**Kick-off: camera crawler for the roof of an inflated abdomen**

Our surgical robotics group needs a small robot that hangs upside down by adhesive feet and carries a camera across the inside of the abdominal wall. It will crawl on wet tissue models in our own bench experiments. Passing it through a surgical port is outside this build. We want five a year.

**Given**
- Our wet-grip film: 0.25 mm thick, holding 15 g per square centimetre in a straight pull.
- The camera head: 5 g with its own lead, on two M1.2 thread-forming screws 8 mm apart that may bite 2 mm.
- The bench controller: 5 V, one metre away, with a four-way socket at 2 mm pitch and a stop button that cuts the supply.

**Targets**
- Mass about 20 g, and 25 g at most, without camera and cable.
- The walking body stays within 85 mm square in plan. Electronics may hang outside that outline, but nothing except cable hangs more than 90 mm below the tissue.
- It crawls in any direction at 20 mm a minute, on walls that slope up to 20 degrees.
- Power up to 4.8 W.
- It keeps its grip and its position when the supply is cut.
- We can pull it back by its cable without harm to the electronics.
- It survives a fall of 1 m from the rig.
- Use is indoors, with feet wet with water.

**Cost**
Bought parts and outside work should stay under £3,000 a robot. Actuators will dominate, so count them carefully.

**Who makes it**
Our university instrument workshop. One technician assembles everything by hand under a microscope. There is no money for dedicated moulds or dies, and nobody there can join fine flexible circuits by hand.

## Design

## Hanging 28 g from wet film

I budget 21.3 g for the robot: corners 6.3, arms 4.4, feet 5.0, boards 5.6. Camera (5 g), hanging cable (1.2 g) and water (0.2 g) bring the load to 27.7 g, or 0.27 N.

With four feet and one lifted, the weight hangs mainly on that foot's two neighbours, about 0.14 N each before tilt. A 10 mm square pad holds 0.15 N, which leaves nothing for a slope. A 14 mm pad holds 1.96 cm² × 15 g = 29 g, or 0.29 N. A 20 mm pad would hold 0.59 N, and then I couldn't get it off.

## Stepping without pulling the others off

| Layout | Motors | Result |
|---|---|---|
| Two sliding frames, four pads each, each frame lifting as one | fewest | Freeing four pads at once takes 4 × 0.29 = 1.16 N, beyond the small motor that one pad needs |
| Central body, four legs with three driven joints | 12 | Four more motors and two more boards than the ring |
| Ring of four telescoping sides, a lift at each corner | 8 | Chosen |

Against the legs, the cost aim settles it for the ring. Its corners are passive hinges, and the standing pads hold its shear.

Each side changes length by 5.7 mm. Doubling the motor's stroke would lengthen both cage and arm, adding 12 mm to a side. At full stretch the ring is already about 71 mm across, and about 78 mm with its hinges at their limits, so that would break the 85 mm.

## Letting go of one pad

A straight pull-off needs 0.29 N plus about 0.04 N of guide friction, more than the chosen motor's 0.3 N. It would also load the opposite pad equally. So each pad peels:

1. The lift draws 1.5 mm. The neighbours go slack, and the stepping pad and its opposite carry 0.27 / 2 = 0.14 N each.
2. The sides push the pad 2 mm outward with about 0.11 N. This acts 3.25 mm under the film's face and loads its inner edge like 6 × 0.11 × 3.25 / 14 = 0.15 N of extra pull.

The sum, 0.29 N, is right at the film's limit. Counting tilt, I estimate 0.30 N. This is the first thing to test. If the pad stays on, the push must grow, and the standing pads and the motors' last 0.03 N be worked out again.

The same lever must not peel a standing pad, so it has to be short. The facing therefore hangs on a foam disc, 5 mm across and 2 mm thick, on a post inside the sponge. The sponge only lies on the plate's rim and spreads the press-on force. If a solid 5 mm sponge carried the side force, the lever would be 4.75 mm.

To press a pad on, its two neighbours draw in by 1.1 mm, which tips the free corner up. This is taught to each foot; force sensors would add cost and wiring.

## One motor for eight axes

A miniature gearmotor with its screw weighs roughly 1 g, so eight would take a third of the mass limit. A piezo screw motor weighs 0.16 g, gives 0.3 N and 7 mm/s over 6 mm, and its thread locks without power.

| Axis | Needs, estimated worst | Motor gives |
|---|---|---|
| Lift or side, peeling | 0.27 N | 0.3 N |
| Lift, pressing on | 0.17 N and 0.04 N of friction: 0.21 N | 0.3 N |
| Side, on a 20 degree slope | 0.19 N | 0.3 N |

The screw can only push, so it sits between two hard shims. The seats are 12 + 2 × 0.3 + 0.3 = 12.9 mm apart, the last 0.3 mm being play and glue lines. In the foot, 12.6 mm between the plates, less the 6 mm motor and the stops, leaves 4 mm of lift.

Piezo speed varies with load, so each axis has a magnetic sensor reading a strip across 0.5 mm.

## Keeping a 35 mm side from drooping

- **Lift:** two 0.8 mm rods slide in bores 6 mm long. A third rod, outboard, spaces the plates with its shoulders.
- **Side:** the inner rod runs in a 6 mm lug and does the guiding. The outer lug is slotted by 0.3 mm each way, so the rods needn't be parallel.
- **Hinge:** a 2.5 mm pin turns in a barrel 6.6 mm long. Its 0.03 mm clearance lets a 35 mm side droop by 0.03 / 6.6 × 35 = 0.16 mm. A 2 mm barrel would allow 0.5 mm.

## Pieces at twenty to eighty a year

Moulds are ruled out, so complex shapes are printed in nylon and only the working faces are cut. Those faces must be open to short stock tools.

| Piece | Material | Process |
|---|---|---|
| Corner block, stride arm, pad plate, lower plate | PA12 | Powder printed; seats milled, bores drilled or reamed |
| Guide rod, tie rod | Stainless spring steel 301 | Hard-drawn wire cut to length; tie rod ends ground |
| Thrust shim | Stainless spring steel 301 | Cut from hard strip, blackened |
| Pivot pin | Stainless steel 303 | Turned, journal ground |
| Pivot washer | Aluminium 6061-T6 | Turned, anodised |
| Sponge, pad swivel, facing | Foam | Cut from sheet |
| Pillar film | PET | Cut from the given film |
| Driver board | FR4, four layers | Etched and reflowed |

Motors, sensors, magnetic strips, M1 nuts and connectors are bought.

## Boards, tails and the pull of the cable

One board for all eight motors, at the same 17 mm width, would be about 120 mm long and break the 90 mm limit. Four boards of 17 × 30 mm hang on their motors' flat tails instead, with no brackets. Each sensor's flex also runs on as its own tail into a socket, so nobody joins flexible circuits by hand. The tails are glued down where they leave the printed parts.

Four leads meet in one splice, and a single tether with two supply cores and a serial bus goes to the controller. An aramid thread runs from one arm into the tether. It is shorter than any electrical path, so a pull goes to the ring.

The camera sits on the right side, balancing the tether and three of the boards on the left.

## Building and repairing it

1. Glue shims, strips and sensors into the corner blocks, and motors and sensors into the arms.
2. Slide each arm into its cage and push the rods through.
3. Close the ring with the hinge pins.
4. Fit the lift motors. Push plates and rods dry to their stops, then wick in glue from outside, away from the running bores.
5. Add the pads, latch the tails and plug in the leads.

Boards unplug once the sensors' tails are freed from their edges. The rods are glued in, so a failed motor is replaced together with its whole corner: block, arm and foot.

## Check against the brief

| Target | Verdict |
|---|---|
| 25 g | Met by estimate: 21.3 g |
| 85 mm square | Met: about 78 mm, fully stretched and sheared to the hinges' limits, with the square turned to suit |
| 90 mm below tissue | Met: about 77 mm with a corner sagging |
| Camera, 5 g | Seat provided; carrying it to be tested |
| 20 mm a minute | To be tested: 3.2 mm every 8 s is 24 mm a minute, but motors slow under load. Any direction isn't shown: the model steps in one, and the side lengths for the others are still to be calculated |
| 20 degree slope | To be tested: worst pad estimated at 0.25 of 0.29 N; nothing is left near 30 degrees |
| 4.8 W at 5 V | To be tested: five motors at 3.75 W and eight sensors at 0.8 W leave 0.25 W for the four controllers, whose draw I have still to add up |
| Holds without power | To be tested: the screws lock by themselves, but the film's grip in mid-step is only estimated |
| Pulled back by cable | To be tested: the thread spares plugs and tails, but I must first work out what jerk the locked motors can bear |
| 1 m fall | Missed on a hard floor: the rigid cages pass the shock to the motors. Before release I must supply a foam tray to run it over. Its foam and thickness have still to be worked out from the shock that the motors can bear, and proven by 1 m drops with working motors |
| Wet feet indoors | To be tested: the motors are unsealed, and the boards hang bare below the wet pads. The boards need a coating and the motors a splash guard; neither is in the model yet |
| Five a year | Met: no moulds or dies |
| £3,000 | Not costed: prices of motors, sensors, boards and outside work must be summed before release. One motor type, no moulds and no force sensors serve it |

Two points stay open. While one foot is up, losing either neighbour drops the robot, so it mustn't run before the tray is proven. Only about 100 mm of tether may hang from it, so whoever runs the robot must hold up the rest and pay it out by hand. I have yet to ask the group whether they can; if not, the rig needs a tether feed. The model doesn't yet include the foam tray.

design.py (build123d, millimetres) builds the pieces and their assembly, and ends with product, the parts list, where each made piece names the folder of its shop programs. Its other words: bodies: what moves as one, the first standing still; joins: how the copies of a body hold; joints: a tree, each at 0 in the pose drawn; loops: pins that close a linkage; cables: drawn only; order: each copy with the way it comes from, and how far; show: about six seconds of the product at work; stands: false if it is held, hung or bolted down; mounted: what a wall, door or bench holds; yearly: how many are made in a year; spec: the ratings, loads, sizes and flows of such a product; drives: what moves each axis; tools: tool points with their payload; balances: it walks, flies, swims or balances. Part 1 of 2:

FILE: design.py
"""Intra-abdominal crawler: four adhesive feet on a ring of four piezo strides, hanging upside down."""

import math

from build123d import *


DECK = 60  # the heights below count from the underside of the arms
EDGE = 0.3  # radius on printed edges
LEAD_IN = 0.2  # chamfer at the mouth of a bore
STOP_GAP = 0.1  # left to the bosses at each end of a lift
POCKET_PLAY = 0.4  # glue room round a bought part in a printed pocket
ON_BASE = (Align.CENTER, Align.CENTER, Align.MIN)
ALONG, BACK, INWARD, FLIP = Rot(Y=90), Rot(Y=-90), Rot(X=-90), Rot(X=180)  # they turn z to +x, -x, +y and -z

# Piezo screw motor
MOTOR_SIDE, MOTOR_LENGTH, MOTOR_CAP = 2.8, 6, 1.9
TUBE_SIDE, CERAMIC_WIDTH, CERAMIC_THICK = 1.8, 1.2, 0.25
SCREW_D, SCREW_LENGTH, SCREW_BALL = 1.1, 12, 0.8
MOTOR_POCKET = MOTOR_SIDE + POCKET_PLAY
MOTOR_WAIST = TUBE_SIDE / 2 + CERAMIC_THICK
KEY_WIDTH, KEY_HEIGHT = 0.5, 0.35  # in a corner of the pocket, between the motor's caps and clear of its tube
KEY_LENGTH = MOTOR_LENGTH - 2 * MOTOR_CAP - POCKET_PLAY
MOTOR_NEWTONS, MOTOR_SPEED, MOTOR_STROKE = 0.3, 7, SCREW_LENGTH - MOTOR_LENGTH

# The screw is caught between two shims and pushes one or the other
SHIM_SIZE, SHIM_THICK, SHIM_CORNER = (4, 3.4), 0.3, 0.5
END_PLAY = 0.3  # between milled seats; two glue lines take 0.1 of it, and 0.1 to 0.3 is left
CAGE = SCREW_LENGTH + 2 * SHIM_THICK + END_PLAY  # from seat to seat
SEAT_DEPTH = 0.15
OPENING = CAGE - 2 * SEAT_DEPTH  # between the printed faces
PLATE_SEAT, FRAME_SEAT = (4.2, 3.6, 0.8), (CAGE, 6.8, 1.6)  # length, width and corner

ROD_D, ROD_LENGTH, ROD_CHAMFER = 0.8, 18, 0.1
ROD_BORE = 0.85

# Position sensing
SENSOR_LENGTH, SENSOR_WIDTH, SENSOR_THICK = 3.9, 2.5, 0.85  # chip 0.6, flex 0.2 and tape 0.05
SCALE_WIDTH, SCALE_THICK = 2, 0.45  # strip 0.4 and tape 0.05
SENSOR_GAP = 0.5  # prints and guides leave 0.2 to 0.8
LIFT_SCALE, STRIDE_SCALE = 8, 10  # each covers the 2 mm Hall array over the whole stroke

# Polyimide tails: six ways from each motor, and four from each sensor, whose own flex runs on as its tail
TAIL_WAYS, TAIL_PITCH, TAIL_THICK = 6, 0.5, 0.2
TAIL_WIDTH = TAIL_WAYS * TAIL_THICK
SENSOR_WAYS = 4  # tracks 0.1 wide, two on each face; the first lies at the sensor's end
FLEX_WIDTH, FLEX_DEPTH = SENSOR_WAYS * TAIL_THICK, 0.7  # it leaves the sensor's long side at one end, so far behind the reading face
FLEX_OFFSET = (SENSOR_LENGTH - FLEX_WIDTH) / 2
FLEX_WAY, FLEX_GROOVE, FLEX_SLIT = FLEX_WIDTH + POCKET_PLAY, 0.45, 0.6  # width of its way, depth of a groove and width of a slit
FLEX_BEND, TACK = 0.7, 0.02  # its least radius, and the glue line under it

# Foot, about the lift screw: x points away from the ring
FOOT_REACH, FOOT_ANGLE = 9.5, -45
PLATE_THICK, PLATE_CORNER = 1.8, 0.8
PAD_SIDE, PAD_X = 14, 1.5
LOWER_LENGTH = 12
LOWER_END = PAD_X + PAD_SIDE / 2 - LOWER_LENGTH
GUIDE_X, GUIDE_Y, TIE_X = -0.5, 3, 5.5
GUIDES = [(GUIDE_X, -GUIDE_Y), (GUIDE_X, GUIDE_Y)]
BOSS_D, GUIDE_BOSS, TIE_BOSS = 2.2, 1.2, 3
FOOT_RODS = [*[(x, y, GUIDE_BOSS) for x, y in GUIDES], (TIE_X, 0, TIE_BOSS)]  # place and boss height
COLLAR_ROOT, COLLAR_TIP, COLLAR_HEIGHT = 2.4, 1.8, 0.4  # round each rod under the lower plate
CHANNEL_WIDTH, CHANNEL_DEPTH = 1.6, 0.7
PAD_PLATE_Z = PLATE_THICK + OPENING
FOOT_ROD_Z = -3
ROD_FLOOR = FOOT_ROD_Z + ROD_LENGTH - PAD_PLATE_Z  # the guide rods stop on it, in the pad plate
GLUE_HOLE = 0.5
TIE_D, TIE_SPAN = 1, OPENING - 2 * TIE_BOSS  # the tie rod's two shoulders space the plates
TIE_ENDS = (PLATE_THICK + TIE_BOSS - FOOT_ROD_Z, TIE_BOSS + ROD_FLOOR - LEAD_IN)
BLADE_THICK, BLADE_WIDTH, BLADE_TOP, BLADE_PLAY = 1, 2.2, 9.5, 0.3
LIFT_STROKE = OPENING - MOTOR_LENGTH - 2 * (GUIDE_BOSS + STOP_GAP)

# Pad. The facing hangs by a foam swivel on a post inside the sponge, which only lies on the plate's rim.
# A side force so acts 3.25 mm under the film, and hardly peels a standing pad. The swivel gives 0.5 N/mm in pull and 0.18 in shear.
SPONGE_SIDE, SPONGE_THICK, FACING_THICK, SOFT_CORNER = 13, 5, 2, 0.5
RECESS_SIDE, SWIVEL_D, SWIVEL_THICK, SPONGE_HOLE = 12, 5, 2, 7
POST_TOP = PLATE_THICK + SPONGE_THICK - SWIVEL_THICK
FILM_THICK = 0.25  # the film covers the whole facing
PULL_OFF = round(0.15 * PAD_SIDE ** 2 / 100, 2)  # newtons that one wet pad holds in a straight pull, at 15 g a square centimetre
PAYLOAD_KG = 0.005
SPONGE_Z = PAD_PLATE_Z + PLATE_THICK
FACING_Z = SPONGE_Z + SPONGE_THICK
FILM_Z = FACING_Z + FACING_THICK

# Head of the corner block, about the lift screw
HEAD_Z = PLATE_THICK + GUIDE_BOSS + STOP_GAP
HEAD_TOP = HEAD_Z + MOTOR_LENGTH
LIFT_Z = HEAD_Z + MOTOR_LENGTH / 2
BARREL_FRONT, NECK_HALF, CHEEK_X, CHEEK_HALF = -4.9, 2.7, -1.9, 3.7
JAW_X, JAW_TIP, JAW_HALF, MOUTH_HALF = 0, 3.3, 4.4, 3
NOTCH_X, NOTCH_HEIGHT = 0.7, 1.8
SLIT = 0.5  # narrow enough to keep the drill in its bore
SLOT_HALF, SLOT_END = MOTOR_POCKET / 2, LOWER_END + BLADE_THICK + BLADE_PLAY
LIFT_SENSOR_FACE = LOWER_END - SCALE_THICK - SENSOR_GAP

# Pivot: the pin is pressed into the arm's eye and turns in the whole length of the barrel
ARM_THICK, PIVOT_PLAY = 2, 0.3  # barrel, eye and journal are cut to length, which leaves 0.1 of end play at the least
BARREL_R, BARREL_Z, BRACKET_TOP, BARREL_EDGE = 3.3, ARM_THICK + PIVOT_PLAY, 8, 0.6
PIN_D, EYE_BORE, BARREL_BORE = 2.5, 2.47, 2.53  # ground and reamed
THRUST_D, THRUST_DEPTH = 5, 0.2  # the upper washer runs on a spot face, deeper than the print strays
JOURNAL = HEAD_TOP - THRUST_DEPTH
STUD_D, STUD_PITCH, STUDS, STUD_RUN_OUT = 1, 0.25, (2.8, 1.9), 0.85  # M1, a long one and a short one; each thread ends inside its washer
WASHER_D, WASHER_THICK, WASHER_BORE = 4.6, 0.9, 1.2
NUT_FLATS, NUT_THICK = 2.5, 0.8  # DIN 934 M1
LIFT_SENSOR_Z = BARREL_Z + SENSOR_LENGTH / 2  # flush with the barrel's underside
LIFT_FLEX_Z = LIFT_SENSOR_Z + FLEX_OFFSET

# Stride frame: it runs toward -x from its corner's pivot, on an axis outside that pivot
FRAME_OFFSET, FRAME_START, FRAME_WIDTH, BAR = 3, 2.8, 14, 2
FRAME_Z, FRAME_TOP, RAIL_Z, FRAME_EDGE = 3.8, 13.6, 11.4, 1
FRAME_LENGTH = OPENING + 2 * BAR
FRAME_X = -FRAME_START - FRAME_LENGTH / 2
WINDOW_WIDTH, WINDOW_HEIGHT, WINDOW_Z = FRAME_WIDTH - 2 * BAR, 2, 9.1
STRIDE_Z, STRIDE_ROD_Y = 5.9, 5
WALL_BOSS = 1  # round each rod, outside the free wall
ROD_SEAT, ROD_SEAT_DEPTH = 1.1, 1.2  # a glue pocket, as printed: the free wall and the lugs align each rod while it sets
ROD_END = -FRAME_START - BAR + ROD_SEAT_DEPTH
STRIDE_STROKE = MOTOR_STROKE - END_PLAY  # the screw crosses its play before it pushes the other way

# Stride arm, from its eye along +x
ARM_WIDTH, ARM_LENGTH, HOUSING_TOP, HEEL_R, THROAT_R = 6, 23.8, 8.5, 3.5, 2
HOUSING_X = ARM_LENGTH - MOTOR_LENGTH / 2
LUG_REACH, LUG_Z, LUG_TOP, OUTER_LUG, OUTER_LUG_X = 6.2, 4.7, 7.3, 2, 21.1
INNER_LUG = MOTOR_LENGTH
LUG_FLOAT = 0.3  # the outer lug is slotted by this each way, so the two rods needn't be parallel
SIDE_HOLE, SIDE_HOLE_AT, SIDE_HOLE_DEPTH = 0.5, (17.5, -ARM_WIDTH / 2, 1.6), 1
TAIL_SLOT, POCKET_FLOOR = 1.6, STRIDE_Z - MOTOR_SIDE / 2
STRIDE_SENSOR_Z, STRIDE_SENSOR_FACE = LUG_Z - (SENSOR_WIDTH + POCKET_PLAY) / 2, ARM_WIDTH / 2 + 0.15
STRIDE_FLEX_X, STRIDE_FLEX_Y = HOUSING_X - FLEX_OFFSET, STRIDE_SENSOR_FACE - FLEX_DEPTH
TETHER_EYE, TETHER_EYE_AT = 1, (12, -1.5)  # the retrieval thread is tied through it on one arm
STRIDE_MIN = ARM_LENGTH + FRAME_START + BAR - SEAT_DEPTH + SHIM_THICK + END_PLAY

# Rail under the frame's inner side: the stride scale on its flank, the camera's seat underneath
SCALE_RAIL_Y, SCALE_RAIL_WIDTH = STRIDE_SENSOR_FACE + SENSOR_GAP + SCALE_THICK, 2.6
CAMERA_Y, CAMERA_Z = SCALE_RAIL_Y + SCALE_RAIL_WIDTH / 2, STRIDE_SENSOR_Z - SCALE_WIDTH / 2
CAMERA_HOLE, CAMERA_PITCH = 1, 8  # pilots for two thread-forming M1.2 screws; the camera brings its own lead
RAIL_RELIEF, RELIEF_HEADING = 0.5, 127  # its end clears the next arm by this with the barrel down on the eye, up to that arm's furthest heading

# Driver board, from the middle of its upper edge
BOARD_WIDTH, BOARD_THICK = 17, 0.8
BOARD_LENGTH = 30
BOARD_HOLE, BOARD_HOLES = 2.2, [(-6.7, -12.5), (6.7, -12.5)]
SOCKET_X = 4.2
SOCKET_SPAN, SOCKET_REAR, SOCKET_LENGTH, SOCKET_HEIGHT, SOCKET_FLOOR = 5.6, 5, 5.8, 2, 0.9
LATCH_WIDTH, LATCH_LENGTH, LATCH_EAR, LATCH_NOTCH = 4.6, 3.7, 0.9, (2.8, 0.6)
SOCKET_TAB, SOCKET_TAB_Y = (0.8, 2), -2.8
SOCKET_LEG = (0.2, 0.8, 0.15)
TONGUE_WIDTH, TONGUE_THICK, TONGUE_IN, TONGUE_OUT, TONGUE_TAPER = 3.5, 0.3, 3, 0.3, 1.7  # 0.5 mm FPC, six ways
TONGUE_NECK = TONGUE_OUT + TONGUE_TAPER
CONTACT_GRIP = 0.02
HOST_SOCKET, HOST_PLUG, HOST_DEPTH, HOST_INSET = (6, 4.25, 2.9), (5, 5, 2), 3, 0.7  # JST SH, four ways
SENSOR_SOCKET, SENSOR_FLOOR, SENSOR_LEG = (4, 2.5, 0.9), 0.35, (0.2, 0.5, 0.15)  # Hirose FH19C, four ways
SENSOR_TONGUE, SENSOR_TONGUE_IN = 2.5, 1.8  # 0.5 mm FPC, four ways, 0.2 thick
SENSOR_INSET, SENSOR_SOCKET_Y = 0.5, -25.5
SUPPLY_VOLTS = 5
PUTTY_OUTLINE = [(-5, 0.2), (-8, -5.6), (-3.4, -9), (-2.6, -10.2), (3.2, -10.2), (4.8, -5.6), (4.8, -1.9), (-1, -0.8), (-2, 0.2)]
PUTTY_THICK, PUTTY_FOLD, PUTTY_CREASE = 0.6, [(-2.4, -5.3), (-7.2, -5.6), (-3.4, -8.4)], [(-0.8, -2.4), (-1.6, -7.1)]

# Tether: a lead from each board to one splice, and a metre of cable from there to the bench controller
TETHER_D, BRANCH_D, THREAD_D = 1.8, 1.2, 0.25  # 4.5 and 1.8 g a metre; the aramid thread breaks at 60 N
SPLICE_D, SPLICE_LENGTH, SPLICE_NOSE = 3.6, 12, 3
TETHER_PLUG, TETHER_RIB = (9.8, 6.85, 4.5), 1  # JST PH, four ways
COIL_R, COIL_PITCH, COIL_TURNS = 34, 2.5, 4  # the spare length lies coiled on the floor

FIRST_PIVOT = Vector(-14, -16)
STRIDES = (31.7, 29.2, 29.2, 29.2)
RIGHT_HEADING = 84
PIVOT_SWING = (-36, 28)  # at these strides the ring shears until an inner rod's end meets the neighbouring arm
PACE, GAIT = Vector(-2.5, -2), (4, 1, 2, 3)  # one step of each pad, and their order
# Loads on the pads, each 0.29 N strong; a tilting moment counts as the pull that stresses the film's edge as much.
# They carry 0.27 N: the robot 21.3 g, the camera 5, splice, leads and 100 mm of hanging tether 1.2, and water 0.2.
# Carry: the neighbours of the lifted foot bear 0.16 N each, or 0.25 on a wall that slopes 20 degrees and with 0.005 N of tether drag.
# Peel: a straight pull would load the opposite pad as much as the stepping one, so the lift stops at DRAW. There both neighbours are unloaded
# and their screws float in their end play, which holds the pull at 0.13 N. Then the strides push the stepping pad outward, 0.11 N, and it lets go.
# The opposite pad takes the pull without the push, and the neighbours the push without the pull: 0.18 N on any of them at most, and 0.27 N on a motor.
DRAW, PUSH = 1.5, 2
# Press on: the free corner sags 1.7 to 2 mm. Its two neighbours draw in by PRESS_ON, which tips the ring about them and raises it twice as far.
# The value is taught to each foot, for 0.02 N of preload with 0.17 N on a neighbour; 0.1 more adds 0.016 N to both.
PRESS_ON = 1.1
BOARD_HANG = [  # upper edge, then turn, tilt and lean
    ((-20, 0, -17), (186, 6, -6)),
    ((-13.7, -41, -9.7), (-10, 6, -3.5)),
    ((19, 9.5, -14.5), (120, -8, 2)),
    ((-24.5, 14, -20), (186, 4, -6)),
]
SPLICE_AT = (-8, -3)

# The free course of each flat tail: places along it, each with the way that its width lies
SIDE, DEEP, UP, DOWN = (1, 0, 0), (0, 1, 0), (0, 0, 1), (0, 0, -1)
LIFT_TAIL_SIDES = (-1, -1, 1, 1)  # the jaw that each tail leaves through
LIFT_TAILS = [
    [((-28.5, -15.5, 5.5), UP), ((-28, -11, 3.5), (1, 0, 2)), ((-24, -7, 2.3), (1, -1, 1)), ((-21, -4, 0.5), (1, -1, 0)), ((-22.3, -0.5, -9), SIDE)],
    [((15.5, -27, 6.3), UP), ((10.5, -28.5, 7.5), (0, 1, 3)), ((6, -29.5, 8.5), (0, 3, 1)), ((0, -31, 8.8), DEEP), ((-5.5, -33.5, 6.3), (1, -3, 1)),
     ((-10, -36, 2), (1, -2, 0)), ((-11, -39, -2.5), (1, -1, 0))],
    [((19.5, 30.5, 4.5), (1, 0, 1)), ((18.7, 32, 0), SIDE), ((19.3, 30.5, -4.8), SIDE), ((22, 25.5, -5.8), SIDE), ((22.6, 17, -6), SIDE), ((22.5, 10, -9), (2, -1, 0))],
    [((-27, 18.5, 4.8), (1, -1, 1)), ((-26.8, 15.3, 0), (1, -1, 0)), ((-27.8, 15, -9), (1, -1, 0))],
]
STRIDE_TAIL_ARCHES, ARCH_R = (True, True, False, False), 1.2  # each is glued in the inner notch; two then arch back over their housings
STRIDE_TAILS = [
    [((-19.5, -4.3, 10), DEEP), ((-23.5, -2.5, 8.5), DEEP), ((-23.7, -1, 3.8), DEEP), ((-20, 0.8, 1), DEEP), ((-18, 1.5, -2.8), (1, 1, 0)), ((-16.3, 1.5, -9), (2, 1, 0))],
    [((6.2, -20, 10), SIDE), ((3.8, -24, 9.5), (1, -1, 0)), ((-1.5, -26.5, 9.6), (1, -3, 0)), ((-7.5, -29, 10.8), (1, -3, 0)),
     ((-12, -31.5, 8.5), (1, -2, 1)), ((-16.7, -34.5, 4.3), (1, -2, 0)), ((-18.8, -38, -1.5), (1, -2, 0))],
    [((10.8, 8.2, 8.2), DEEP), ((7.3, 8.2, 6), DEEP), ((6.3, 9.8, 1), (0, 3, 1)), ((9, 13, -1.6), (-1, 2, 0)), ((15, 14.5, -4.6), (0, 2, 1)), ((19.5, 13.5, -8), (-1, 2, 0))],
    [((-5.9, 11.5, 8.2), SIDE), ((-6.3, 8.5, 7), SIDE), ((-8, 8, 4), (1, -1, 0)), ((-12, 9, 3.2), DEEP), ((-18.5, 9.5, 2.8), DEEP),
     ((-21.6, 10.5, -1), DEEP), ((-20.5, 13.5, -9.5), (1, -2, 0))],
]
# Each board's lead is 60 mm long or more and lies slack on the floor: the places that it passes
BRANCHES = [[(-20, 9), (-9, 16), (1, 12), (0, 3)], [(-6, -29), (5, -23), (2, -10)], [(27, 1), (21, -8), (10, -5)], [(-20, 20), (-3, 21), (9, 13), (8, 1)]]
BRANCH_SEATS = (45, 315, 225, 135)  # their places round the splice's mouth
THREAD_COURSE = [(-17.5, 4.5, -18), (-11, 3, -38), (2, -2, -53)]


def led_in_bore(d, depth):
    """A bore with its lead-in, down from the current locations."""
    top = (Align.CENTER, Align.CENTER, Align.MAX)
    Cylinder(d / 2, depth, align=top, mode=Mode.SUBTRACT)
    Cone(d / 2, d / 2 + LEAD_IN, LEAD_IN, align=top, mode=Mode.SUBTRACT)


def make_corner_block():
    """Pivot barrel, head for the lift motor and its guides, and the stride frame, in one print."""
    head = Plane(Rot(Z=FOOT_ANGLE) * Pos(FOOT_REACH, 0))
    frame = Plane(origin=(FRAME_X, -FRAME_OFFSET, 0))
    across = Plane(origin=frame.origin, x_dir=(0, 1, 0), z_dir=(1, 0, 0))
    sensor_back = LIFT_SENSOR_FACE - SENSOR_THICK
    with BuildPart() as block:
        # Frame: two end walls with windows, joined by two top rails
        with BuildSketch(frame.offset(FRAME_Z)):
            Rectangle(FRAME_LENGTH, FRAME_WIDTH)
        extrude(amount=FRAME_TOP - FRAME_Z)
        fillet(block.edges().group_by(Axis.Z)[-1] + block.edges().filter_by(Axis.Z), FRAME_EDGE)
        fillet(block.edges().group_by(Axis.Z)[0], EDGE)
        with BuildSketch(Plane.XZ.offset(FRAME_OFFSET)), Locations((FRAME_X, RAIL_Z / 2)):
            RectangleRounded(OPENING, RAIL_Z, EDGE)
        extrude(amount=FRAME_WIDTH / 2, both=True, mode=Mode.SUBTRACT)
        with BuildSketch(frame):
            RectangleRounded(OPENING, WINDOW_WIDTH, EDGE)
        extrude(amount=FRAME_TOP, mode=Mode.SUBTRACT)
        with BuildSketch(across), Locations((0, WINDOW_Z)):
            RectangleRounded(WINDOW_WIDTH - 4 * EDGE, WINDOW_HEIGHT, EDGE)
        extrude(amount=FRAME_LENGTH / 2, both=True, mode=Mode.SUBTRACT)
        # Seats of the two shims, milled in one pass from below up to the windows
        with BuildSketch(frame):
            RectangleRounded(*FRAME_SEAT)
        extrude(amount=WINDOW_Z, mode=Mode.SUBTRACT)
        # Rail for the stride scale and the camera
        with BuildSketch(frame.offset(CAMERA_Z)), Locations((0, CAMERA_Y)):
            Rectangle(FRAME_LENGTH - 4 * EDGE, SCALE_RAIL_WIDTH)
            with GridLocations(CAMERA_PITCH, 0, 2, 1):
                Circle(CAMERA_HOLE / 2, mode=Mode.SUBTRACT)
        extrude(amount=SCALE_WIDTH)
        # Relief under the rail's end, where the next arm swings
        with BuildSketch():
            Rectangle(ARM_LENGTH, ARM_WIDTH, rotation=RELIEF_HEADING)
        extrude(amount=BARREL_Z + RAIL_RELIEF, mode=Mode.SUBTRACT)
        # Barrel, square toward the foot and drawn out sideways to the frame's axis
        with BuildPart() as barrel:
            with BuildSketch(head.offset(BARREL_Z)), Locations((-FOOT_REACH, 0)):
                Circle(BARREL_R)
                Rectangle(FOOT_REACH + BARREL_FRONT, 2 * BARREL_R, align=(Align.MIN, Align.CENTER))
            extrude(amount=HEAD_TOP - BARREL_Z)
            fillet(barrel.edges().group_by(Axis(head.origin, head.x_dir))[-1].filter_by(Axis.Z), 2 * BARREL_EDGE)
            fillet(barrel.edges().group_by(Axis.Z)[-1], EDGE)
        with BuildPart() as bracket:
            with BuildSketch(Plane.XY.offset(BARREL_Z)), Locations((0, -FRAME_OFFSET)):
                Circle(BARREL_R)
            extrude(amount=BRACKET_TOP - BARREL_Z)
            fillet(bracket.edges().group_by(Axis.Z)[0], BARREL_EDGE)
        # Neck, cheeks and jaws
        with BuildSketch(head.offset(HEAD_Z)) as plan:
            side = [(BARREL_FRONT - BAR, NECK_HALF), (CHEEK_X, NECK_HALF), (CHEEK_X, CHEEK_HALF), (JAW_X, CHEEK_HALF), (JAW_X, JAW_HALF),
                    (JAW_TIP, JAW_HALF), (JAW_TIP, MOUTH_HALF), (MOTOR_SIDE / 2, MOTOR_POCKET / 2), (-MOTOR_SIDE / 2, MOTOR_POCKET / 2)]
            Polygon(*[(x, -y) for x, y in side], *side[::-1], align=None)
            fillet([v for v in plan.vertices() if abs(v.Y) > CHEEK_HALF + EDGE or v.X > JAW_TIP - EDGE], EDGE)
            # The guide bores lie open along the outside
            with Locations(*[(GUIDE_X, way * (GUIDE_Y + JAW_HALF) / 2) for way in (-1, 1)]):
                Rectangle(SLIT, JAW_HALF - GUIDE_Y, mode=Mode.SUBTRACT)
        extrude(amount=MOTOR_LENGTH)
        # Notch through both jaws for the tail
        with BuildSketch(head.offset(LIFT_Z)), Locations((NOTCH_X, 0)):
            Rectangle(JAW_TIP, 2 * JAW_HALF, align=(Align.MIN, Align.CENTER))
        extrude(amount=NOTCH_HEIGHT / 2, both=True, mode=Mode.SUBTRACT)
        # Key that sets the motor's height
        with Locations(head.offset(LIFT_Z)), Locations((-MOTOR_SIDE / 2, MOTOR_POCKET / 2)):
            Box(KEY_HEIGHT, KEY_WIDTH, KEY_LENGTH, align=(Align.MIN, Align.MAX, Align.CENTER))
        # Seat of the lift sensor and slot for its scale, both open below
        for start, top in ((sensor_back, LIFT_SENSOR_Z + SENSOR_LENGTH / 2), (LIFT_SENSOR_FACE, HEAD_TOP)):
            with BuildSketch(head), Locations((start, 0)):
                Rectangle(SLOT_END - start, 2 * SLOT_HALF, align=(Align.MIN, Align.CENTER))
            extrude(amount=top, mode=Mode.SUBTRACT)
        # The sensor's tail comes up through a slit and is glued in a groove, which takes it past scale and motor to the notch
        with BuildSketch(head), Locations((SLOT_END, -SLOT_HALF)):
            Rectangle(-SLOT_END, FLEX_SLIT, align=(Align.MIN, Align.MIN))
        extrude(amount=LIFT_FLEX_Z + FLEX_WAY / 2, mode=Mode.SUBTRACT)
        with BuildSketch(head.offset(LIFT_FLEX_Z)), Locations((sensor_back, -SLOT_HALF)):
            Rectangle(NOTCH_X - sensor_back, FLEX_GROOVE, align=(Align.MIN, Align.MAX))
        extrude(amount=FLEX_WAY / 2, both=True, mode=Mode.SUBTRACT)
        # Seats of the stride rods: through the free wall and its bosses, blind in the other
        with BuildSketch(across.offset(-OPENING / 2)), Locations(*[(way * STRIDE_ROD_Y, STRIDE_Z) for way in (-1, 1)]):
            Circle(BOSS_D / 2)
        extrude(amount=-BAR - WALL_BOSS)
        for face, d, depth in ((-FRAME_LENGTH / 2 - WALL_BOSS, ROD_BORE, BAR + WALL_BOSS), (OPENING / 2, ROD_SEAT, ROD_SEAT_DEPTH)):
            with Locations(*[Pos(FRAME_X + face, way * STRIDE_ROD_Y - FRAME_OFFSET, STRIDE_Z) * BACK for way in (-1, 1)]):
                led_in_bore(d, depth)
        # Spot face for the upper washer
        with Locations((0, 0, JOURNAL)):
            Cylinder(THRUST_D / 2, THRUST_DEPTH, align=ON_BASE, mode=Mode.SUBTRACT)
        # The pivot pin and the guide rods come from below
        with Locations(Pos(Z=BARREL_Z) * FLIP):
            led_in_bore(BARREL_BORE, JOURNAL - BARREL_Z)
        with Locations(head.offset(HEAD_Z)), Locations(*[Pos(x, y) * FLIP for x, y in GUIDES]):
            led_in_bore(ROD_BORE, MOTOR_LENGTH)
    return block.part


def make_stride_arm():
    """Flat arm from the pivot eye to the housing of the stride motor."""
    start = ARM_LENGTH - MOTOR_LENGTH
    across = Plane.YZ.offset(HOUSING_X)
    with BuildPart() as arm:
        with BuildSketch(Plane.XZ) as profile:
            Polygon((0, 0), (ARM_LENGTH, 0), (ARM_LENGTH, HOUSING_TOP), (start, HOUSING_TOP), (start, ARM_THICK), (0, ARM_THICK), align=None)
            fillet(profile.vertices().sort_by_distance((ARM_LENGTH, 0))[0], HEEL_R)
            fillet(profile.vertices().sort_by_distance((start, ARM_THICK))[0], THROAT_R)
        extrude(amount=ARM_WIDTH / 2, both=True)
        Cylinder(ARM_WIDTH / 2, ARM_THICK, align=ON_BASE)
        eye_seams = arm.edges().filter_by(Axis.Z).group_by(Axis.X)[0]
        fillet(arm.edges() - arm.edges().filter_by(Axis.Y) - eye_seams, EDGE)
        # A long lug on the inner rod guides the housing; a short, slotted one on the outer rod only keeps it level
        for x, reach, length in ((HOUSING_X, LUG_REACH, INNER_LUG), (OUTER_LUG_X, -LUG_REACH - LUG_FLOAT, OUTER_LUG)):
            with BuildSketch(Plane.YZ.offset(x)) as lug:
                with Locations((reach / 2, (LUG_Z + LUG_TOP) / 2)):
                    Rectangle(abs(reach), LUG_TOP - LUG_Z)
                fillet(lug.vertices().group_by(Axis.X)[-1 if reach > 0 else 0], 2 * EDGE)
            extrude(amount=length / 2, both=True)
        with Locations(Pos(start, STRIDE_ROD_Y, STRIDE_Z) * BACK):
            led_in_bore(ROD_BORE, INNER_LUG)
        for flare, depth, taper in ((0, OUTER_LUG, 0), (2 * LEAD_IN, LEAD_IN, 45)):
            with BuildSketch(Plane.YZ.offset(OUTER_LUG_X - OUTER_LUG / 2)), Locations((-STRIDE_ROD_Y, STRIDE_Z)):
                SlotCenterToCenter(2 * LUG_FLOAT, ROD_BORE + flare)
            extrude(amount=depth, taper=taper, mode=Mode.SUBTRACT)
        # The motor drops into a pocket with a flared mouth, on to the key that sets it lengthwise
        with BuildSketch(across):
            side = [(MOTOR_POCKET / 2, POCKET_FLOOR), (MOTOR_POCKET / 2, HOUSING_TOP - EDGE), (MOTOR_POCKET / 2 + EDGE, HOUSING_TOP)]
            Polygon(*side, *[(-y, z) for y, z in side[::-1]], align=None)
        extrude(amount=MOTOR_LENGTH / 2, both=True, mode=Mode.SUBTRACT)
        with Locations((HOUSING_X, -MOTOR_POCKET / 2, POCKET_FLOOR)):
            Box(KEY_LENGTH, KEY_WIDTH, KEY_HEIGHT, align=(Align.CENTER, Align.MIN, Align.MIN))
        # Notch across the top; the tail is bedded in glue on its floor
        with BuildSketch(Plane.XY.offset(LUG_TOP)), Locations((HOUSING_X, 0)):
            Rectangle(TAIL_SLOT, ARM_WIDTH)
        extrude(amount=HOUSING_TOP, mode=Mode.SUBTRACT)
        # Seat of the stride sensor, and a slit for its tail up through the lug's root, which runs into the notch; both are open toward the throat
        with Locations((HOUSING_X + SENSOR_LENGTH / 2, STRIDE_SENSOR_FACE, STRIDE_SENSOR_Z)):
            Box(MOTOR_LENGTH, 2 * SENSOR_THICK, SENSOR_WIDTH + POCKET_PLAY, align=(Align.MAX, Align.CENTER, Align.CENTER), mode=Mode.SUBTRACT)
        with BuildSketch(Plane.XY.offset(STRIDE_SENSOR_Z)), Locations((HOUSING_X - TAIL_SLOT / 2, ARM_WIDTH / 2)):
            Rectangle(MOTOR_LENGTH, ARM_WIDTH / 2 - STRIDE_SENSOR_FACE + SENSOR_THICK, align=(Align.MAX, Align.MAX))
        extrude(amount=HOUSING_TOP, mode=Mode.SUBTRACT)
        # Eye for the retrieval thread
        with Locations((*TETHER_EYE_AT, ARM_THICK)):
            led_in_bore(TETHER_EYE, ARM_THICK)
        # Small hole in the outer side, under the throat
        with Locations(Pos(*SIDE_HOLE_AT) * INWARD):
            Cylinder(SIDE_HOLE / 2, SIDE_HOLE_DEPTH, align=ON_BASE, mode=Mode.SUBTRACT)
        with Locations(FLIP):
            led_in_bore(EYE_BORE, ARM_THICK)
    return arm.part


def make_pad_plate():
    """Carries the pad; its bosses hang down and take the three rods."""
    with BuildPart() as plate:
        with BuildSketch(), Locations((PAD_X, 0)):
            RectangleRounded(PAD_SIDE, PAD_SIDE, PLATE_CORNER)
        extrude(amount=PLATE_THICK)
        fillet(plate.edges().filter_by(Plane.XY), EDGE)
        for x, y, boss in FOOT_RODS:
            with Locations((x, y, -boss)):
                Cylinder(BOSS_D / 2, boss, align=ON_BASE)
        # Channels notch the rim; inside it the top is sunk round the swivel's post
        with BuildSketch(Plane.XY.offset(PLATE_THICK)):
            with Locations((GUIDE_X, 0)):
                Rectangle(CHANNEL_WIDTH, PAD_SIDE)
            with Locations((PAD_X, 0)):
                Rectangle(PAD_SIDE, CHANNEL_WIDTH)
                RectangleRounded(RECESS_SIDE, RECESS_SIDE, PLATE_CORNER)
        extrude(amount=-CHANNEL_DEPTH, mode=Mode.SUBTRACT)
        with Locations((PAD_X, 0)):
            Cylinder(SWIVEL_D / 2, POST_TOP, align=ON_BASE)
        # Seat of the shim
        with BuildSketch():
            RectangleRounded(*PLATE_SEAT)
        extrude(amount=SEAT_DEPTH, mode=Mode.SUBTRACT)
        # Blind seats of the rods, fed with glue from above; the tie boss keeps its whole face for the shoulder
        with Locations(*[Pos(x, y, -GUIDE_BOSS) * FLIP for x, y in GUIDES]):
            led_in_bore(ROD_BORE, GUIDE_BOSS + ROD_FLOOR)
        with Locations((TIE_X, 0, -TIE_BOSS)):
            Cylinder(ROD_BORE / 2, TIE_BOSS + ROD_FLOOR, align=ON_BASE, mode=Mode.SUBTRACT)
        with Locations(*[(x, y) for x, y, _ in FOOT_RODS]):
            Cylinder(GLUE_HOLE / 2, PLATE_THICK, align=ON_BASE, mode=Mode.SUBTRACT)
    return plate.part


def make_lower_plate():
    """Closes the foot's cage; it is short on the inner side to clear the arm."""
    with BuildPart() as plate:
        with BuildSketch(), Locations((LOWER_END + LOWER_LENGTH / 2, 0)):
            RectangleRounded(LOWER_LENGTH, PAD_SIDE, PLATE_CORNER)
        extrude(amount=PLATE_THICK)
        fillet(plate.edges().filter_by(Plane.XY), EDGE)
        for x, y, boss in FOOT_RODS:
            with Locations((x, y, PLATE_THICK)):
                Cylinder(BOSS_D / 2, boss, align=ON_BASE)
            with Locations((x, y, -COLLAR_HEIGHT)):
                Cone(COLLAR_TIP / 2, COLLAR_ROOT / 2, COLLAR_HEIGHT, align=ON_BASE)
        # Blade for the lift scale
        with BuildSketch(), Locations((LOWER_END + BLADE_THICK / 2, 0)):
            Rectangle(BLADE_THICK, BLADE_WIDTH)
        extrude(amount=BLADE_TOP)
        # Seat of the shim
        with BuildSketch(Plane.XY.offset(PLATE_THICK)):
            RectangleRounded(*PLATE_SEAT)
        extrude(amount=-SEAT_DEPTH, mode=Mode.SUBTRACT)
        # The rods' bores; their lead-ins take the glue, on the side away from the running bores
        for x, y, boss in FOOT_RODS:
            with Locations(Pos(x, y, -COLLAR_HEIGHT) * FLIP):
                led_in_bore(ROD_BORE, COLLAR_HEIGHT + PLATE_THICK + boss)
    return plate.part


def sheet_blank(length, width, corner, thick):
    with BuildPart() as sheet:
        with BuildSketch():
            RectangleRounded(length, width, corner)
        extrude(amount=thick)
    return sheet.part


def make_sponge():
    """It spreads the press-on force over the facing."""
    with BuildPart() as sponge:
        with BuildSketch():
            RectangleRounded(SPONGE_SIDE, SPONGE_SIDE, SOFT_CORNER)
            # Room for post and swivel, with 1 mm to shear in
            Circle(SPONGE_HOLE / 2, mode=Mode.SUBTRACT)
        extrude(amount=SPONGE_THICK)
    return sponge.part


def make_pad_swivel():
    """Disc of the sponge's foam, 0.05 MPa, glued between post and facing."""
    # It lies inside the sponge
    with BuildPart() as swivel:
        Cylinder(SWIVEL_D / 2, SWIVEL_THICK, align=ON_BASE)
    return swivel.part


def make_facing():
    return sheet_blank(PAD_SIDE, PAD_SIDE, SOFT_CORNER, FACING_THICK)


def make_pillar_film():
    """Polyester film, supplied with its tree-frog pillars embossed on the upper face."""
    # The pillars are 3 micrometres high and are not drawn
    return sheet_blank(PAD_SIDE, PAD_SIDE, SOFT_CORNER, FILM_THICK)


def make_thrust_shim():
    return sheet_blank(*SHIM_SIZE, SHIM_CORNER, SHIM_THICK)


def make_guide_rod():
    with BuildPart() as rod:
        Cylinder(ROD_D / 2, ROD_LENGTH, align=ON_BASE)
        chamfer(rod.edges().filter_by(GeomType.CIRCLE), ROD_CHAMFER)
    return rod.part


def make_tie_rod():
    """Both ends are ground down to a guide rod's size; the lower tip is at z = 0."""
    with BuildPart() as rod:
        Cylinder(ROD_D / 2, TIE_SPAN + sum(TIE_ENDS), align=ON_BASE)
        chamfer(rod.edges().filter_by(GeomType.CIRCLE), ROD_CHAMFER)
        with Locations((0, 0, TIE_ENDS[0])):
            Cylinder(TIE_D / 2, TIE_SPAN, align=ON_BASE)
    return rod.part


def make_pivot_pin():
    """Journal from z = 0, as long as eye, play and barrel together; the nuts tighten the washers on its shoulders."""
    with BuildPart() as pin:
        Cylinder(PIN_D / 2, JOURNAL, align=ON_BASE)
        chamfer(pin.edges().filter_by(GeomType.CIRCLE), LEAD_IN)
        with Locations((0, 0, -STUDS[0])):
            Cylinder(STUD_D / 2, JOURNAL + sum(STUDS), align=ON_BASE)
        ends = pin.edges().group_by(Axis.Z)
        chamfer(ends[0] + ends[-1], LEAD_IN)
    return pin.part


def make_pivot_washer():
    with BuildPart() as washer:
        Cylinder(WASHER_D / 2, WASHER_THICK, align=ON_BASE)
        chamfer(washer.edges().group_by(Axis.Z)[-1], LEAD_IN)
        Hole(WASHER_BORE / 2)
    return washer.part


def make_pivot_nut():
    with BuildPart() as nut:
        with BuildSketch():
            RegularPolygon(NUT_FLATS / 2, 6, major_radius=False)
        extrude(amount=NUT_THICK)
        Hole(STUD_D / 2)
    return nut.part


def make_motor_body():
    """Threaded tube with four ceramic plates between the two caps of its case; the tail leaves the +x plate."""
    with BuildPart() as motor:
        with Locations(*[(0, 0, way * (MOTOR_LENGTH - MOTOR_CAP) / 2) for way in (-1, 1)]):
            Box(MOTOR_SIDE, MOTOR_SIDE, MOTOR_CAP)
        chamfer(motor.edges().filter_by(Axis.Z), LEAD_IN)
        with BuildSketch():
            Rectangle(TUBE_SIDE, TUBE_SIDE)
            with PolarLocations((TUBE_SIDE + CERAMIC_THICK) / 2, 4):
                Rectangle(CERAMIC_THICK, CERAMIC_WIDTH)
        extrude(amount=MOTOR_LENGTH / 2 - MOTOR_CAP, both=True)
        Hole(SCREW_D / 2 + 0.02)
    return motor.part


def make_motor_screw():
    """Screw with a ball in each tip."""
    with BuildPart() as screw:
        Cylinder(SCREW_D / 2, SCREW_LENGTH - SCREW_BALL / 2)
        with Locations(*[(0, 0, way * (SCREW_LENGTH - SCREW_BALL) / 2) for way in (-1, 1)]):
            Sphere(SCREW_BALL / 2)
    return screw.part


def make_position_sensor():
    """Hall array on its flex; it reads at z = 0, along x."""
    with BuildPart() as sensor:
        Box(SENSOR_LENGTH, SENSOR_WIDTH, SENSOR_THICK, align=(Align.CENTER, Align.CENTER, Align.MAX))
    return sensor.part


def magnetic_scale(length):
    with BuildPart() as strip:
        Box(length, SCALE_WIDTH, SCALE_THICK, align=ON_BASE)
    return strip.part


def make_lift_scale():
    return magnetic_scale(LIFT_SCALE)


def make_stride_scale():
    return magnetic_scale(STRIDE_SCALE)


def make_driver_board():
    with BuildPart() as board:
        with BuildSketch():
            Rectangle(BOARD_WIDTH, BOARD_LENGTH, align=(Align.CENTER, Align.MAX))
            with Locations(*BOARD_HOLES):
                Circle(BOARD_HOLE / 2, mode=Mode.SUBTRACT)
        extrude(amount=BOARD_THICK)
    return board.part


def latch_outline():
    with BuildSketch() as outline:
        Rectangle(LATCH_WIDTH, LATCH_LENGTH, align=(Align.CENTER, Align.MAX))
        Rectangle(SOCKET_SPAN, LATCH_EAR, align=(Align.CENTER, Align.MAX))
        with Locations((0, -LATCH_LENGTH)):
            Rectangle(*LATCH_NOTCH, align=(Align.CENTER, Align.MIN), mode=Mode.SUBTRACT)
    return outline.sketch


def make_tail_socket():
    """Flat-cable socket with its mouth at y = 0, six legs behind and a solder tab on each side."""
    outline = latch_outline()
    with BuildPart() as socket:
        for width, length in ((SOCKET_SPAN, LATCH_LENGTH), (SOCKET_REAR, SOCKET_LENGTH)):
            Box(width, length, SOCKET_HEIGHT, align=(Align.CENTER, Align.MAX, Align.MIN))
        extrude(Plane.XY.offset(SOCKET_FLOOR + TONGUE_THICK) * outline, amount=SOCKET_HEIGHT, mode=Mode.SUBTRACT)
        with Locations((0, 0, SOCKET_FLOOR)):
            Box(TONGUE_WIDTH - CONTACT_GRIP, TONGUE_IN, TONGUE_THICK, align=(Align.CENTER, Align.MAX, Align.MIN), mode=Mode.SUBTRACT)
        with Locations((0, -SOCKET_LENGTH - SOCKET_LEG[1] / 2)), GridLocations(TAIL_PITCH, 0, TAIL_WAYS, 1):
            Box(*SOCKET_LEG, align=ON_BASE)
        with Locations((0, SOCKET_TAB_Y)), GridLocations(SOCKET_SPAN + SOCKET_TAB[0], 0, 2, 1):
            Box(*SOCKET_TAB, SOCKET_LEG[2], align=ON_BASE)
    return socket.part


def make_socket_latch():
    outline = latch_outline()
    with BuildPart() as latch:
        extrude(Plane.XY.offset(SOCKET_FLOOR + TONGUE_THICK) * outline, amount=SOCKET_HEIGHT - SOCKET_FLOOR - TONGUE_THICK)
    return latch.part


def flex_tongue(width, thick, inside, neck):
    """End of a flex tail: it goes into its socket below y = 0, and narrows to the tail's width above."""
    side = [(width / 2, -inside), (width / 2, TONGUE_OUT), (neck / 2, TONGUE_NECK)]
    with BuildPart() as tongue:
        with BuildSketch() as outline:
            Polygon(*side, *[(-x, y) for x, y in side[::-1]], align=None)
            fillet(outline.vertices().group_by(Axis.Y)[1], 2 * EDGE)
        extrude(amount=thick)
    return tongue.part


def make_tail_tongue():
    return flex_tongue(TONGUE_WIDTH, TONGUE_THICK, TONGUE_IN, TAIL_WIDTH)


def make_sensor_tongue():
    return flex_tongue(SENSOR_TONGUE, TAIL_THICK, SENSOR_TONGUE_IN, FLEX_WIDTH)


def make_sensor_socket():
    """Low flat-cable socket with its mouth at y = 0 and four legs behind."""
    with BuildPart() as socket:
        Box(*SENSOR_SOCKET, align=(Align.CENTER, Align.MAX, Align.MIN))
        with Locations((0, 0, SENSOR_FLOOR)):
            Box(SENSOR_TONGUE - CONTACT_GRIP, SENSOR_TONGUE_IN, TAIL_THICK, align=(Align.CENTER, Align.MAX, Align.MIN), mode=Mode.SUBTRACT)
        with Locations((0, -SENSOR_SOCKET[1] - SENSOR_LEG[1] / 2)), GridLocations(TAIL_PITCH, 0, SENSOR_WAYS, 1):
            Box(*SENSOR_LEG, align=ON_BASE)
    return socket.part


def make_host_socket():
    """Its mouth is at y = 0 and faces -y; a slot in its roof takes the plug's rib."""
    with BuildPart() as socket:
        Box(*HOST_SOCKET, align=(Align.CENTER, Align.MIN, Align.MIN))
        with Locations((0, 0, HOST_SOCKET[2] / 2)):
            Box(HOST_PLUG[0] - CONTACT_GRIP, HOST_DEPTH, HOST_PLUG[2], align=(Align.CENTER, Align.MIN, Align.CENTER), mode=Mode.SUBTRACT)
            Box(HOST_PLUG[0] / 2, HOST_DEPTH, HOST_SOCKET[2], align=(Align.CENTER, Align.MIN, Align.MIN), mode=Mode.SUBTRACT)
    return socket.part


def make_host_plug():
    """Its nose is at y = 0; the rib on top keys it."""
    with BuildPart() as plug:
        Box(*HOST_PLUG, align=(Align.CENTER, Align.MAX, Align.CENTER))
        with Locations((0, 0, HOST_PLUG[2] / 2)):
            Box(HOST_PLUG[0] / 2 - 0.1, HOST_PLUG[1], EDGE, align=(Align.CENTER, Align.MAX, Align.MIN))
    return plug.part


def make_tether_splice():
    """Shrunk over the soldered joints of the leads and the knot of the thread; they enter at z = 0, and the tether leaves the nose."""
    with BuildPart() as sleeve:
        Cylinder(SPLICE_D / 2, SPLICE_LENGTH - SPLICE_NOSE, align=ON_BASE)
        with Locations((0, 0, SPLICE_LENGTH - SPLICE_NOSE)):
            Cone(SPLICE_D / 2, TETHER_D / 2 + EDGE, SPLICE_NOSE, align=ON_BASE)
    return sleeve.part


def make_tether_plug():
    """The cores enter at y = 0; the rib on top keys it."""
    width, length, height = TETHER_PLUG
    with BuildPart() as plug:
        Box(width, length, height - TETHER_RIB, align=(Align.CENTER, Align.MIN, Align.MIN))
        chamfer(plug.edges().group_by(Axis.Y)[-1], EDGE)
        Box(width / 2, length - TETHER_RIB, height, align=(Align.CENTER, Align.MIN, Align.MIN))
    return plug.part


def make_putty():
    """A lump pressed flat on to the back of one board, with a crease and a corner folded over."""
    with BuildPart() as lump:
        for outline, thick in ((PUTTY_OUTLINE, PUTTY_THICK), (PUTTY_FOLD, PUTTY_THICK + EDGE)):
            with BuildSketch() as plan:
                Polygon(*outline, align=None)
                fillet(plan.vertices(), EDGE)
            extrude(amount=thick, dir=DOWN)
        with BuildSketch(Plane.XY.offset(-PUTTY_THICK)):
            SlotArc(Edge.make_line(*PUTTY_CREASE), 2 * EDGE)
        extrude(amount=EDGE, dir=UP, mode=Mode.SUBTRACT)
    return lump.part


def ring_pivots():
    """The four pivots as drawn: the first is given, two follow from their strides, and the fourth closes the ring."""
    spans = [math.hypot(stride, FRAME_OFFSET) for stride in STRIDES]
    pivots = [FIRST_PIVOT]
    for stride, heading in ((STRIDES[1], 0), (STRIDES[2], RIGHT_HEADING)):
        pivots.append(pivots[-1] + Vector(stride, FRAME_OFFSET).rotate(Axis.Z, heading))
    diagonal = pivots[2] - pivots[0]
    opening = math.acos((spans[0] ** 2 + diagonal.length ** 2 - spans[3] ** 2) / (2 * spans[0] * diagonal.length))
    return [*pivots, pivots[0] + diagonal.normalized().rotate(Axis.Z, math.degrees(opening)) * spans[0]]


def sides(pivots):
    """Length and heading of the stride that arrives at each pivot."""
    runs = [pivot - pivots[n - 1] for n, pivot in enumerate(pivots)]
    return [(math.sqrt(run.length ** 2 - FRAME_OFFSET ** 2), math.degrees(math.atan2(run.Y, run.X) - math.asin(FRAME_OFFSET / run.length))) for run in runs]


PIVOTS = ring_pivots()
CORNERS = [Pos(pivot.X, pivot.Y, DECK) * Rot(Z=heading) for pivot, (_, heading) in zip(PIVOTS, sides(PIVOTS))]
ARMS = [corner * Pos(-stride, -FRAME_OFFSET) for corner, stride in zip(CORNERS, STRIDES)]
FRAMES = [corner * Pos(FRAME_X, -FRAME_OFFSET) for corner in CORNERS]
FEET = [corner * Rot(Z=FOOT_ANGLE) * Pos(FOOT_REACH, 0) for corner in CORNERS]
BOARDS = [Pos(x, y, DECK + z) * Rot(Z=turn) * Rot(X=tilt) * Rot(Y=lean) * Rot(X=90) for (x, y, z), (turn, tilt, lean) in BOARD_HANG]
LIFT_WAYS = (1, 1, -1, 1)  # the side of each board that serves the lift; the other serves the stride
CHANNELS = [(board, axis * way) for axis in (1, -1) for board, way in zip(BOARDS, LIFT_WAYS)]  # the four lifts, then the four strides
TAIL_SOCKETS = [board * Pos(way * SOCKET_X, 0, BOARD_THICK) for board, way in CHANNELS]

SENSOR_SOCKETS = [board * Pos(way * (BOARD_WIDTH / 2 - SENSOR_INSET), SENSOR_SOCKET_Y, BOARD_THICK) * Rot(Z=-way * 90) for board, way in CHANNELS]
HOST_SOCKETS = [board * Pos(0, HOST_INSET - BOARD_LENGTH, BOARD_THICK) for board in BOARDS]
HOST_PLUGS = [socket * Pos(0, HOST_DEPTH, HOST_SOCKET[2] / 2) for socket in HOST_SOCKETS]
SPLICE = Pos(*SPLICE_AT, SPLICE_D / 2) * BACK
TETHER = Pos(-COIL_R - COIL_TURNS * COIL_PITCH - TETHER_PLUG[0] / 2, -TETHER_PLUG[1]) * Rot(Z=180)
PINS = [corner * Pos(Z=JOURNAL) * FLIP if upturned else corner for corner, upturned in zip(CORNERS, (False, True, True, False))]


def point(place, x=0, y=0, z=0):
    return [round(v, 3) for v in (place * Pos(x, y, z)).position]


def direction(place, x=0, y=0, z=0):
    return [round(v, 5) for v in (place * Pos(x, y, z)).position - place.position]


if __name__ == "__main__":
    corner_block, stride_arm, pad_plate, lower_plate = make_corner_block(), make_stride_arm(), make_pad_plate(), make_lower_plate()
    sponge, swivel, facing, film = make_sponge(), make_pad_swivel(), make_facing(), make_pillar_film()
    shim, rod, tie_rod = make_thrust_shim(), make_guide_rod(), make_tie_rod()
    pin, washer, nut, motor, screw = make_pivot_pin(), make_pivot_washer(), make_pivot_nut(), make_motor_body(), make_motor_screw()
    sensor, lift_scale, stride_scale = make_position_sensor(), make_lift_scale(), make_stride_scale()
    board, socket, latch, tongue = make_driver_board(), make_tail_socket(), make_socket_latch(), make_tail_tongue()
    host_socket, host_plug, sensor_socket, sensor_tongue = make_host_socket(), make_host_plug(), make_sensor_socket(), make_sensor_tongue()
    assembly = Compound(children=[
        *[place * corner_block for place in CORNERS],  # Corner block
        *[place * stride_arm for place in ARMS],  # Stride arm
        *[place * pin for place in PINS],  # Pivot pin
        *[place * Pos(Z=JOURNAL) * washer for place in CORNERS],  # Pivot washer
        *[place * FLIP * washer for place in CORNERS],  # Pivot washer
        *[place * Pos(Z=JOURNAL + WASHER_THICK) * nut for place in CORNERS],  # Pivot nut
        *[place * Pos(Z=-WASHER_THICK) * FLIP * nut for place in CORNERS],  # Pivot nut
        *[place * Pos(Z=PAD_PLATE_Z) * pad_plate for place in FEET],  # Pad plate
        *[place * lower_plate for place in FEET],  # Lower plate
        *[place * Pos(PAD_X, 0, SPONGE_Z) * sponge for place in FEET],  # Sponge
        *[place * Pos(PAD_X, 0, PAD_PLATE_Z + POST_TOP) * swivel for place in FEET],  # Pad swivel
        *[place * Pos(PAD_X, 0, FACING_Z) * facing for place in FEET],  # Facing
        *[place * Pos(PAD_X, 0, FILM_Z) * film for place in FEET],  # Pillar film
        *[place * Pos(TIE_X, 0, FOOT_ROD_Z) * tie_rod for place in FEET],  # Tie rod
        *[place * Pos(x, y, FOOT_ROD_Z) * rod for x, y in GUIDES for place in FEET],  # Guide rod
        *[place * Pos(ROD_END - FRAME_X, way * STRIDE_ROD_Y, STRIDE_Z) * BACK * rod for way in (-1, 1) for place in FRAMES],  # Guide rod
        *[place * Pos(Z=z) * shim for z in (PAD_PLATE_Z + SEAT_DEPTH - SHIM_THICK, PLATE_THICK - SEAT_DEPTH) for place in FEET],  # Thrust shim
        *[place * Pos(x, 0, STRIDE_Z) * ALONG * shim for x in (-CAGE / 2, CAGE / 2 - SHIM_THICK) for place in FRAMES],  # Thrust shim
        *[place * Pos(Z=LIFT_Z) * motor for place in FEET],  # Lift motor
        *[place * Pos(Z=PLATE_THICK - SEAT_DEPTH + SHIM_THICK + SCREW_LENGTH / 2) * screw for place in FEET],  # Lift screw
        *[place * Pos(HOUSING_X, 0, STRIDE_Z) * BACK * motor for place in ARMS],  # Stride motor
        *[place * Pos(END_PLAY / 2, 0, STRIDE_Z) * BACK * screw for place in FRAMES],  # Stride screw
        *[place * Pos(LIFT_SENSOR_FACE, 0, LIFT_SENSOR_Z) * ALONG * sensor for place in FEET],  # Position sensor
        *[place * Pos(HOUSING_X, STRIDE_SENSOR_FACE, STRIDE_SENSOR_Z) * INWARD * sensor for place in ARMS],  # Position sensor
        *[place * Pos(LOWER_END, 0, BLADE_TOP - LIFT_SCALE / 2) * BACK * lift_scale for place in FEET],  # Lift scale
        *[place * Pos(0, SCALE_RAIL_Y - SCALE_THICK, STRIDE_SENSOR_Z) * INWARD * stride_scale for place in FRAMES],  # Stride scale
        *[place * board for place in BOARDS],  # Driver board
        *[place * socket for place in TAIL_SOCKETS],  # Tail socket
        *[place * latch for place in TAIL_SOCKETS],  # Socket latch
        *[place * Pos(Z=SOCKET_FLOOR) * tongue for place in TAIL_SOCKETS],  # Tail tongue
        *[place * sensor_socket for place in SENSOR_SOCKETS],  # Sensor socket
        *[place * Pos(Z=SENSOR_FLOOR) * sensor_tongue for place in SENSOR_SOCKETS],  # Sensor tongue
        *[place * host_socket for place in HOST_SOCKETS],  # Host socket
        *[place * host_plug for place in HOST_PLUGS],  # Host plug
        BOARDS[2] * make_putty(),  # Putty-1
        SPLICE * make_tether_splice(),  # Tether splice-1
        TETHER * make_tether_plug(),  # Tether plug-1
    ])

NYLON = {"material": "PA12", "finish": "#e8e2cf plastic"}
MOTOR = "piezo lead screw motor Squiggle SQL-RV-1.8, 0.3 N, 7 mm/s, 6 mm stroke"
SOCKET = "FPC socket with latch, 6 ways, 0.5 mm pitch"
PIECES = {
    "Corner block": {"folder": "corner_block", **NYLON},
    "Stride arm": {"folder": "stride_arm", **NYLON},
    "Pad plate": {"folder": "pad_plate", **NYLON},
    "Lower plate": {"folder": "lower_plate", **NYLON},
    "Sponge": {"folder": "sponge", "material": "foam", "finish": "#e8a45a plastic"},
    "Pad swivel": {"folder": "pad_swivel", "material": "foam", "finish": "#e8a45a plastic"},
    "Facing": {"folder": "facing", "material": "foam", "finish": "#3f9c4a plastic"},
    "Pillar film": {"folder": "pillar_film", "material": "PET", "finish": "clear"},
    "Thrust shim": {"folder": "thrust_shim", "material": "stainless spring steel 301", "finish": "blackened steel"},
    "Guide rod": {"folder": "guide_rod", "material": "stainless spring steel 301", "finish": "stainless steel"},
    "Tie rod": {"folder": "tie_rod", "material": "stainless spring steel 301", "finish": "stainless steel"},
    "Pivot pin": {"folder": "pivot_pin", "material": "stainless steel 303", "finish": "stainless steel", "threads": [
        {"male": True, "d": STUD_D, "pitch": STUD_PITCH, "from": [0, 0, -STUDS[0]], "to": [0, 0, -STUD_RUN_OUT]},
        {"male": True, "d": STUD_D, "pitch": STUD_PITCH, "from": [0, 0, JOURNAL + STUDS[1]], "to": [0, 0, JOURNAL + STUD_RUN_OUT]}]},
    "Pivot washer": {"folder": "pivot_washer", "material": "aluminium 6061-T6", "finish": "#1e1e20 aluminium"},
    "Driver board": {"folder": "driver_board", "material": "FR4", "finish": "#1b2a5e plastic"},
    "Pivot nut": {"bought": "hexagon nut DIN 934 M1, with thread lock", "material": "stainless steel 304", "finish": "blackened steel", "grams": 0.03,
                  "threads": [{"male": False, "d": STUD_D, "pitch": STUD_PITCH, "from": [0, 0, 0], "to": [0, 0, NUT_THICK]}]},
    **{f"{axis} motor": {"bought": MOTOR, "finish": "#77775f plastic", "grams": 0.08} for axis in ("Lift", "Stride")},
    **{f"{axis} screw": {"bought": MOTOR, "material": "stainless steel 304", "finish": "#6f6c66 steel", "grams": 0.08} for axis in ("Lift", "Stride")},
    "Position sensor": {"bought": "magnetic linear encoder NSE-5310 on a four-way flex tail, I2C, 3.3 V", "finish": "black plastic", "grams": 0.02},
    "Lift scale": {"bought": "magnetic scale 8 x 2 x 0.4, 2 mm pole pairs", "finish": "dark grey plastic", "grams": 0.03},
    "Stride scale": {"bought": "magnetic scale 10 x 2 x 0.4, 2 mm pole pairs", "finish": "dark grey plastic", "grams": 0.04},
    "Tail socket": {"bought": SOCKET, "finish": "#d9c08c plastic", "grams": 0.09},
    "Socket latch": {"bought": SOCKET, "finish": "#6b4528 plastic", "grams": 0.02},
    "Tail tongue": {"bought": "FPC tongue with stiffener, 6 ways, 0.5 mm pitch", "finish": "#9a6418 plastic", "grams": 0.01},
    "Sensor socket": {"bought": "FPC socket Hirose FH19C-4S-0.5SH, 4 ways, 0.5 mm pitch", "finish": "#e6dfc8 plastic", "grams": 0.02},
    "Sensor tongue": {"bought": "FPC tongue, 4 ways, 0.5 mm pitch", "finish": "#9a6418 plastic", "grams": 0.005},
    "Host socket": {"bought": "socket JST SM04B-SRSS-TB", "finish": "#e6dfc8 plastic", "grams": 0.1},
    "Host plug": {"bought": "plug JST SHR-04V-S", "finish": "white plastic", "grams": 0.05},
    "Tether splice": {"bought": "heat-shrink sleeve with adhesive, 4.8/1.6 x 12", "finish": "black plastic", "grams": 0.15},
    "Tether plug": {"bought": "plug JST PHR-4", "finish": "white plastic", "grams": 0.3},
    "Putty": {"bought": "adhesive putty", "finish": "#7d84a0 plastic", "grams": 0.15},
}
FOUR = (1, 2, 3, 4)


def copies(piece, n, sets=(0,)):
    """The copies of a piece at corner n: they are numbered four to a set."""
    return [f"{piece}-{n + 4 * k}" for k in sets]


def laid(place, stations):
    """Stations of a cable on a piece: each is a place, the way that the cable runs there and, on a flat one, the way that its width lies."""
    return [(Vector(point(place, *at)), *[Vector(direction(place, *way)) for way in ways]) for at, *ways in stations]


def hung(start, places, end):
    """Stations between two laid ones; the cable runs evenly through each."""
    chain = [start[0], *places, end[0]]
    return [(b, (b - a).normalized() + (c - b).normalized()) for a, b, c in zip(chain, chain[1:], chain[2:])]


def squared(stations):
    """A flat tail's stations, each width square to its run and reached by the lesser twist."""
    result = []
    for place, run, width in stations:
        run = run.normalized()
        width = (width - run * width.dot(run)).normalized()
        result.append((place, run, -width if result and width.dot(result[-1][2]) < 0 else width))
    return result


def through(body, stations):
    return [[body, [round(v, 3) for v in place], [round(v, 3) for v in run.normalized()]] for place, run in stations]


def flat_tail(ways, body, board, stations, on_board):
    """Its last stations hang with the board; in the tongue its tracks fan out, each to its own finger."""
    neck, run, width = stations[-1]
    pitched = [*[(*station, TAIL_THICK) for station in stations], (neck + run * TONGUE_NECK, run, width, TAIL_PITCH)]
    strands = [[(place + width * (k - (ways - 1) / 2) * pitch, run) for place, run, width, pitch in pitched] for k in range(ways)]
    free = len(stations) - on_board
    return [{"d": TAIL_THICK, "finish": "#a8701c plastic", "through": through(body, strand[:free]) + through(board, strand[free:])} for strand in strands]
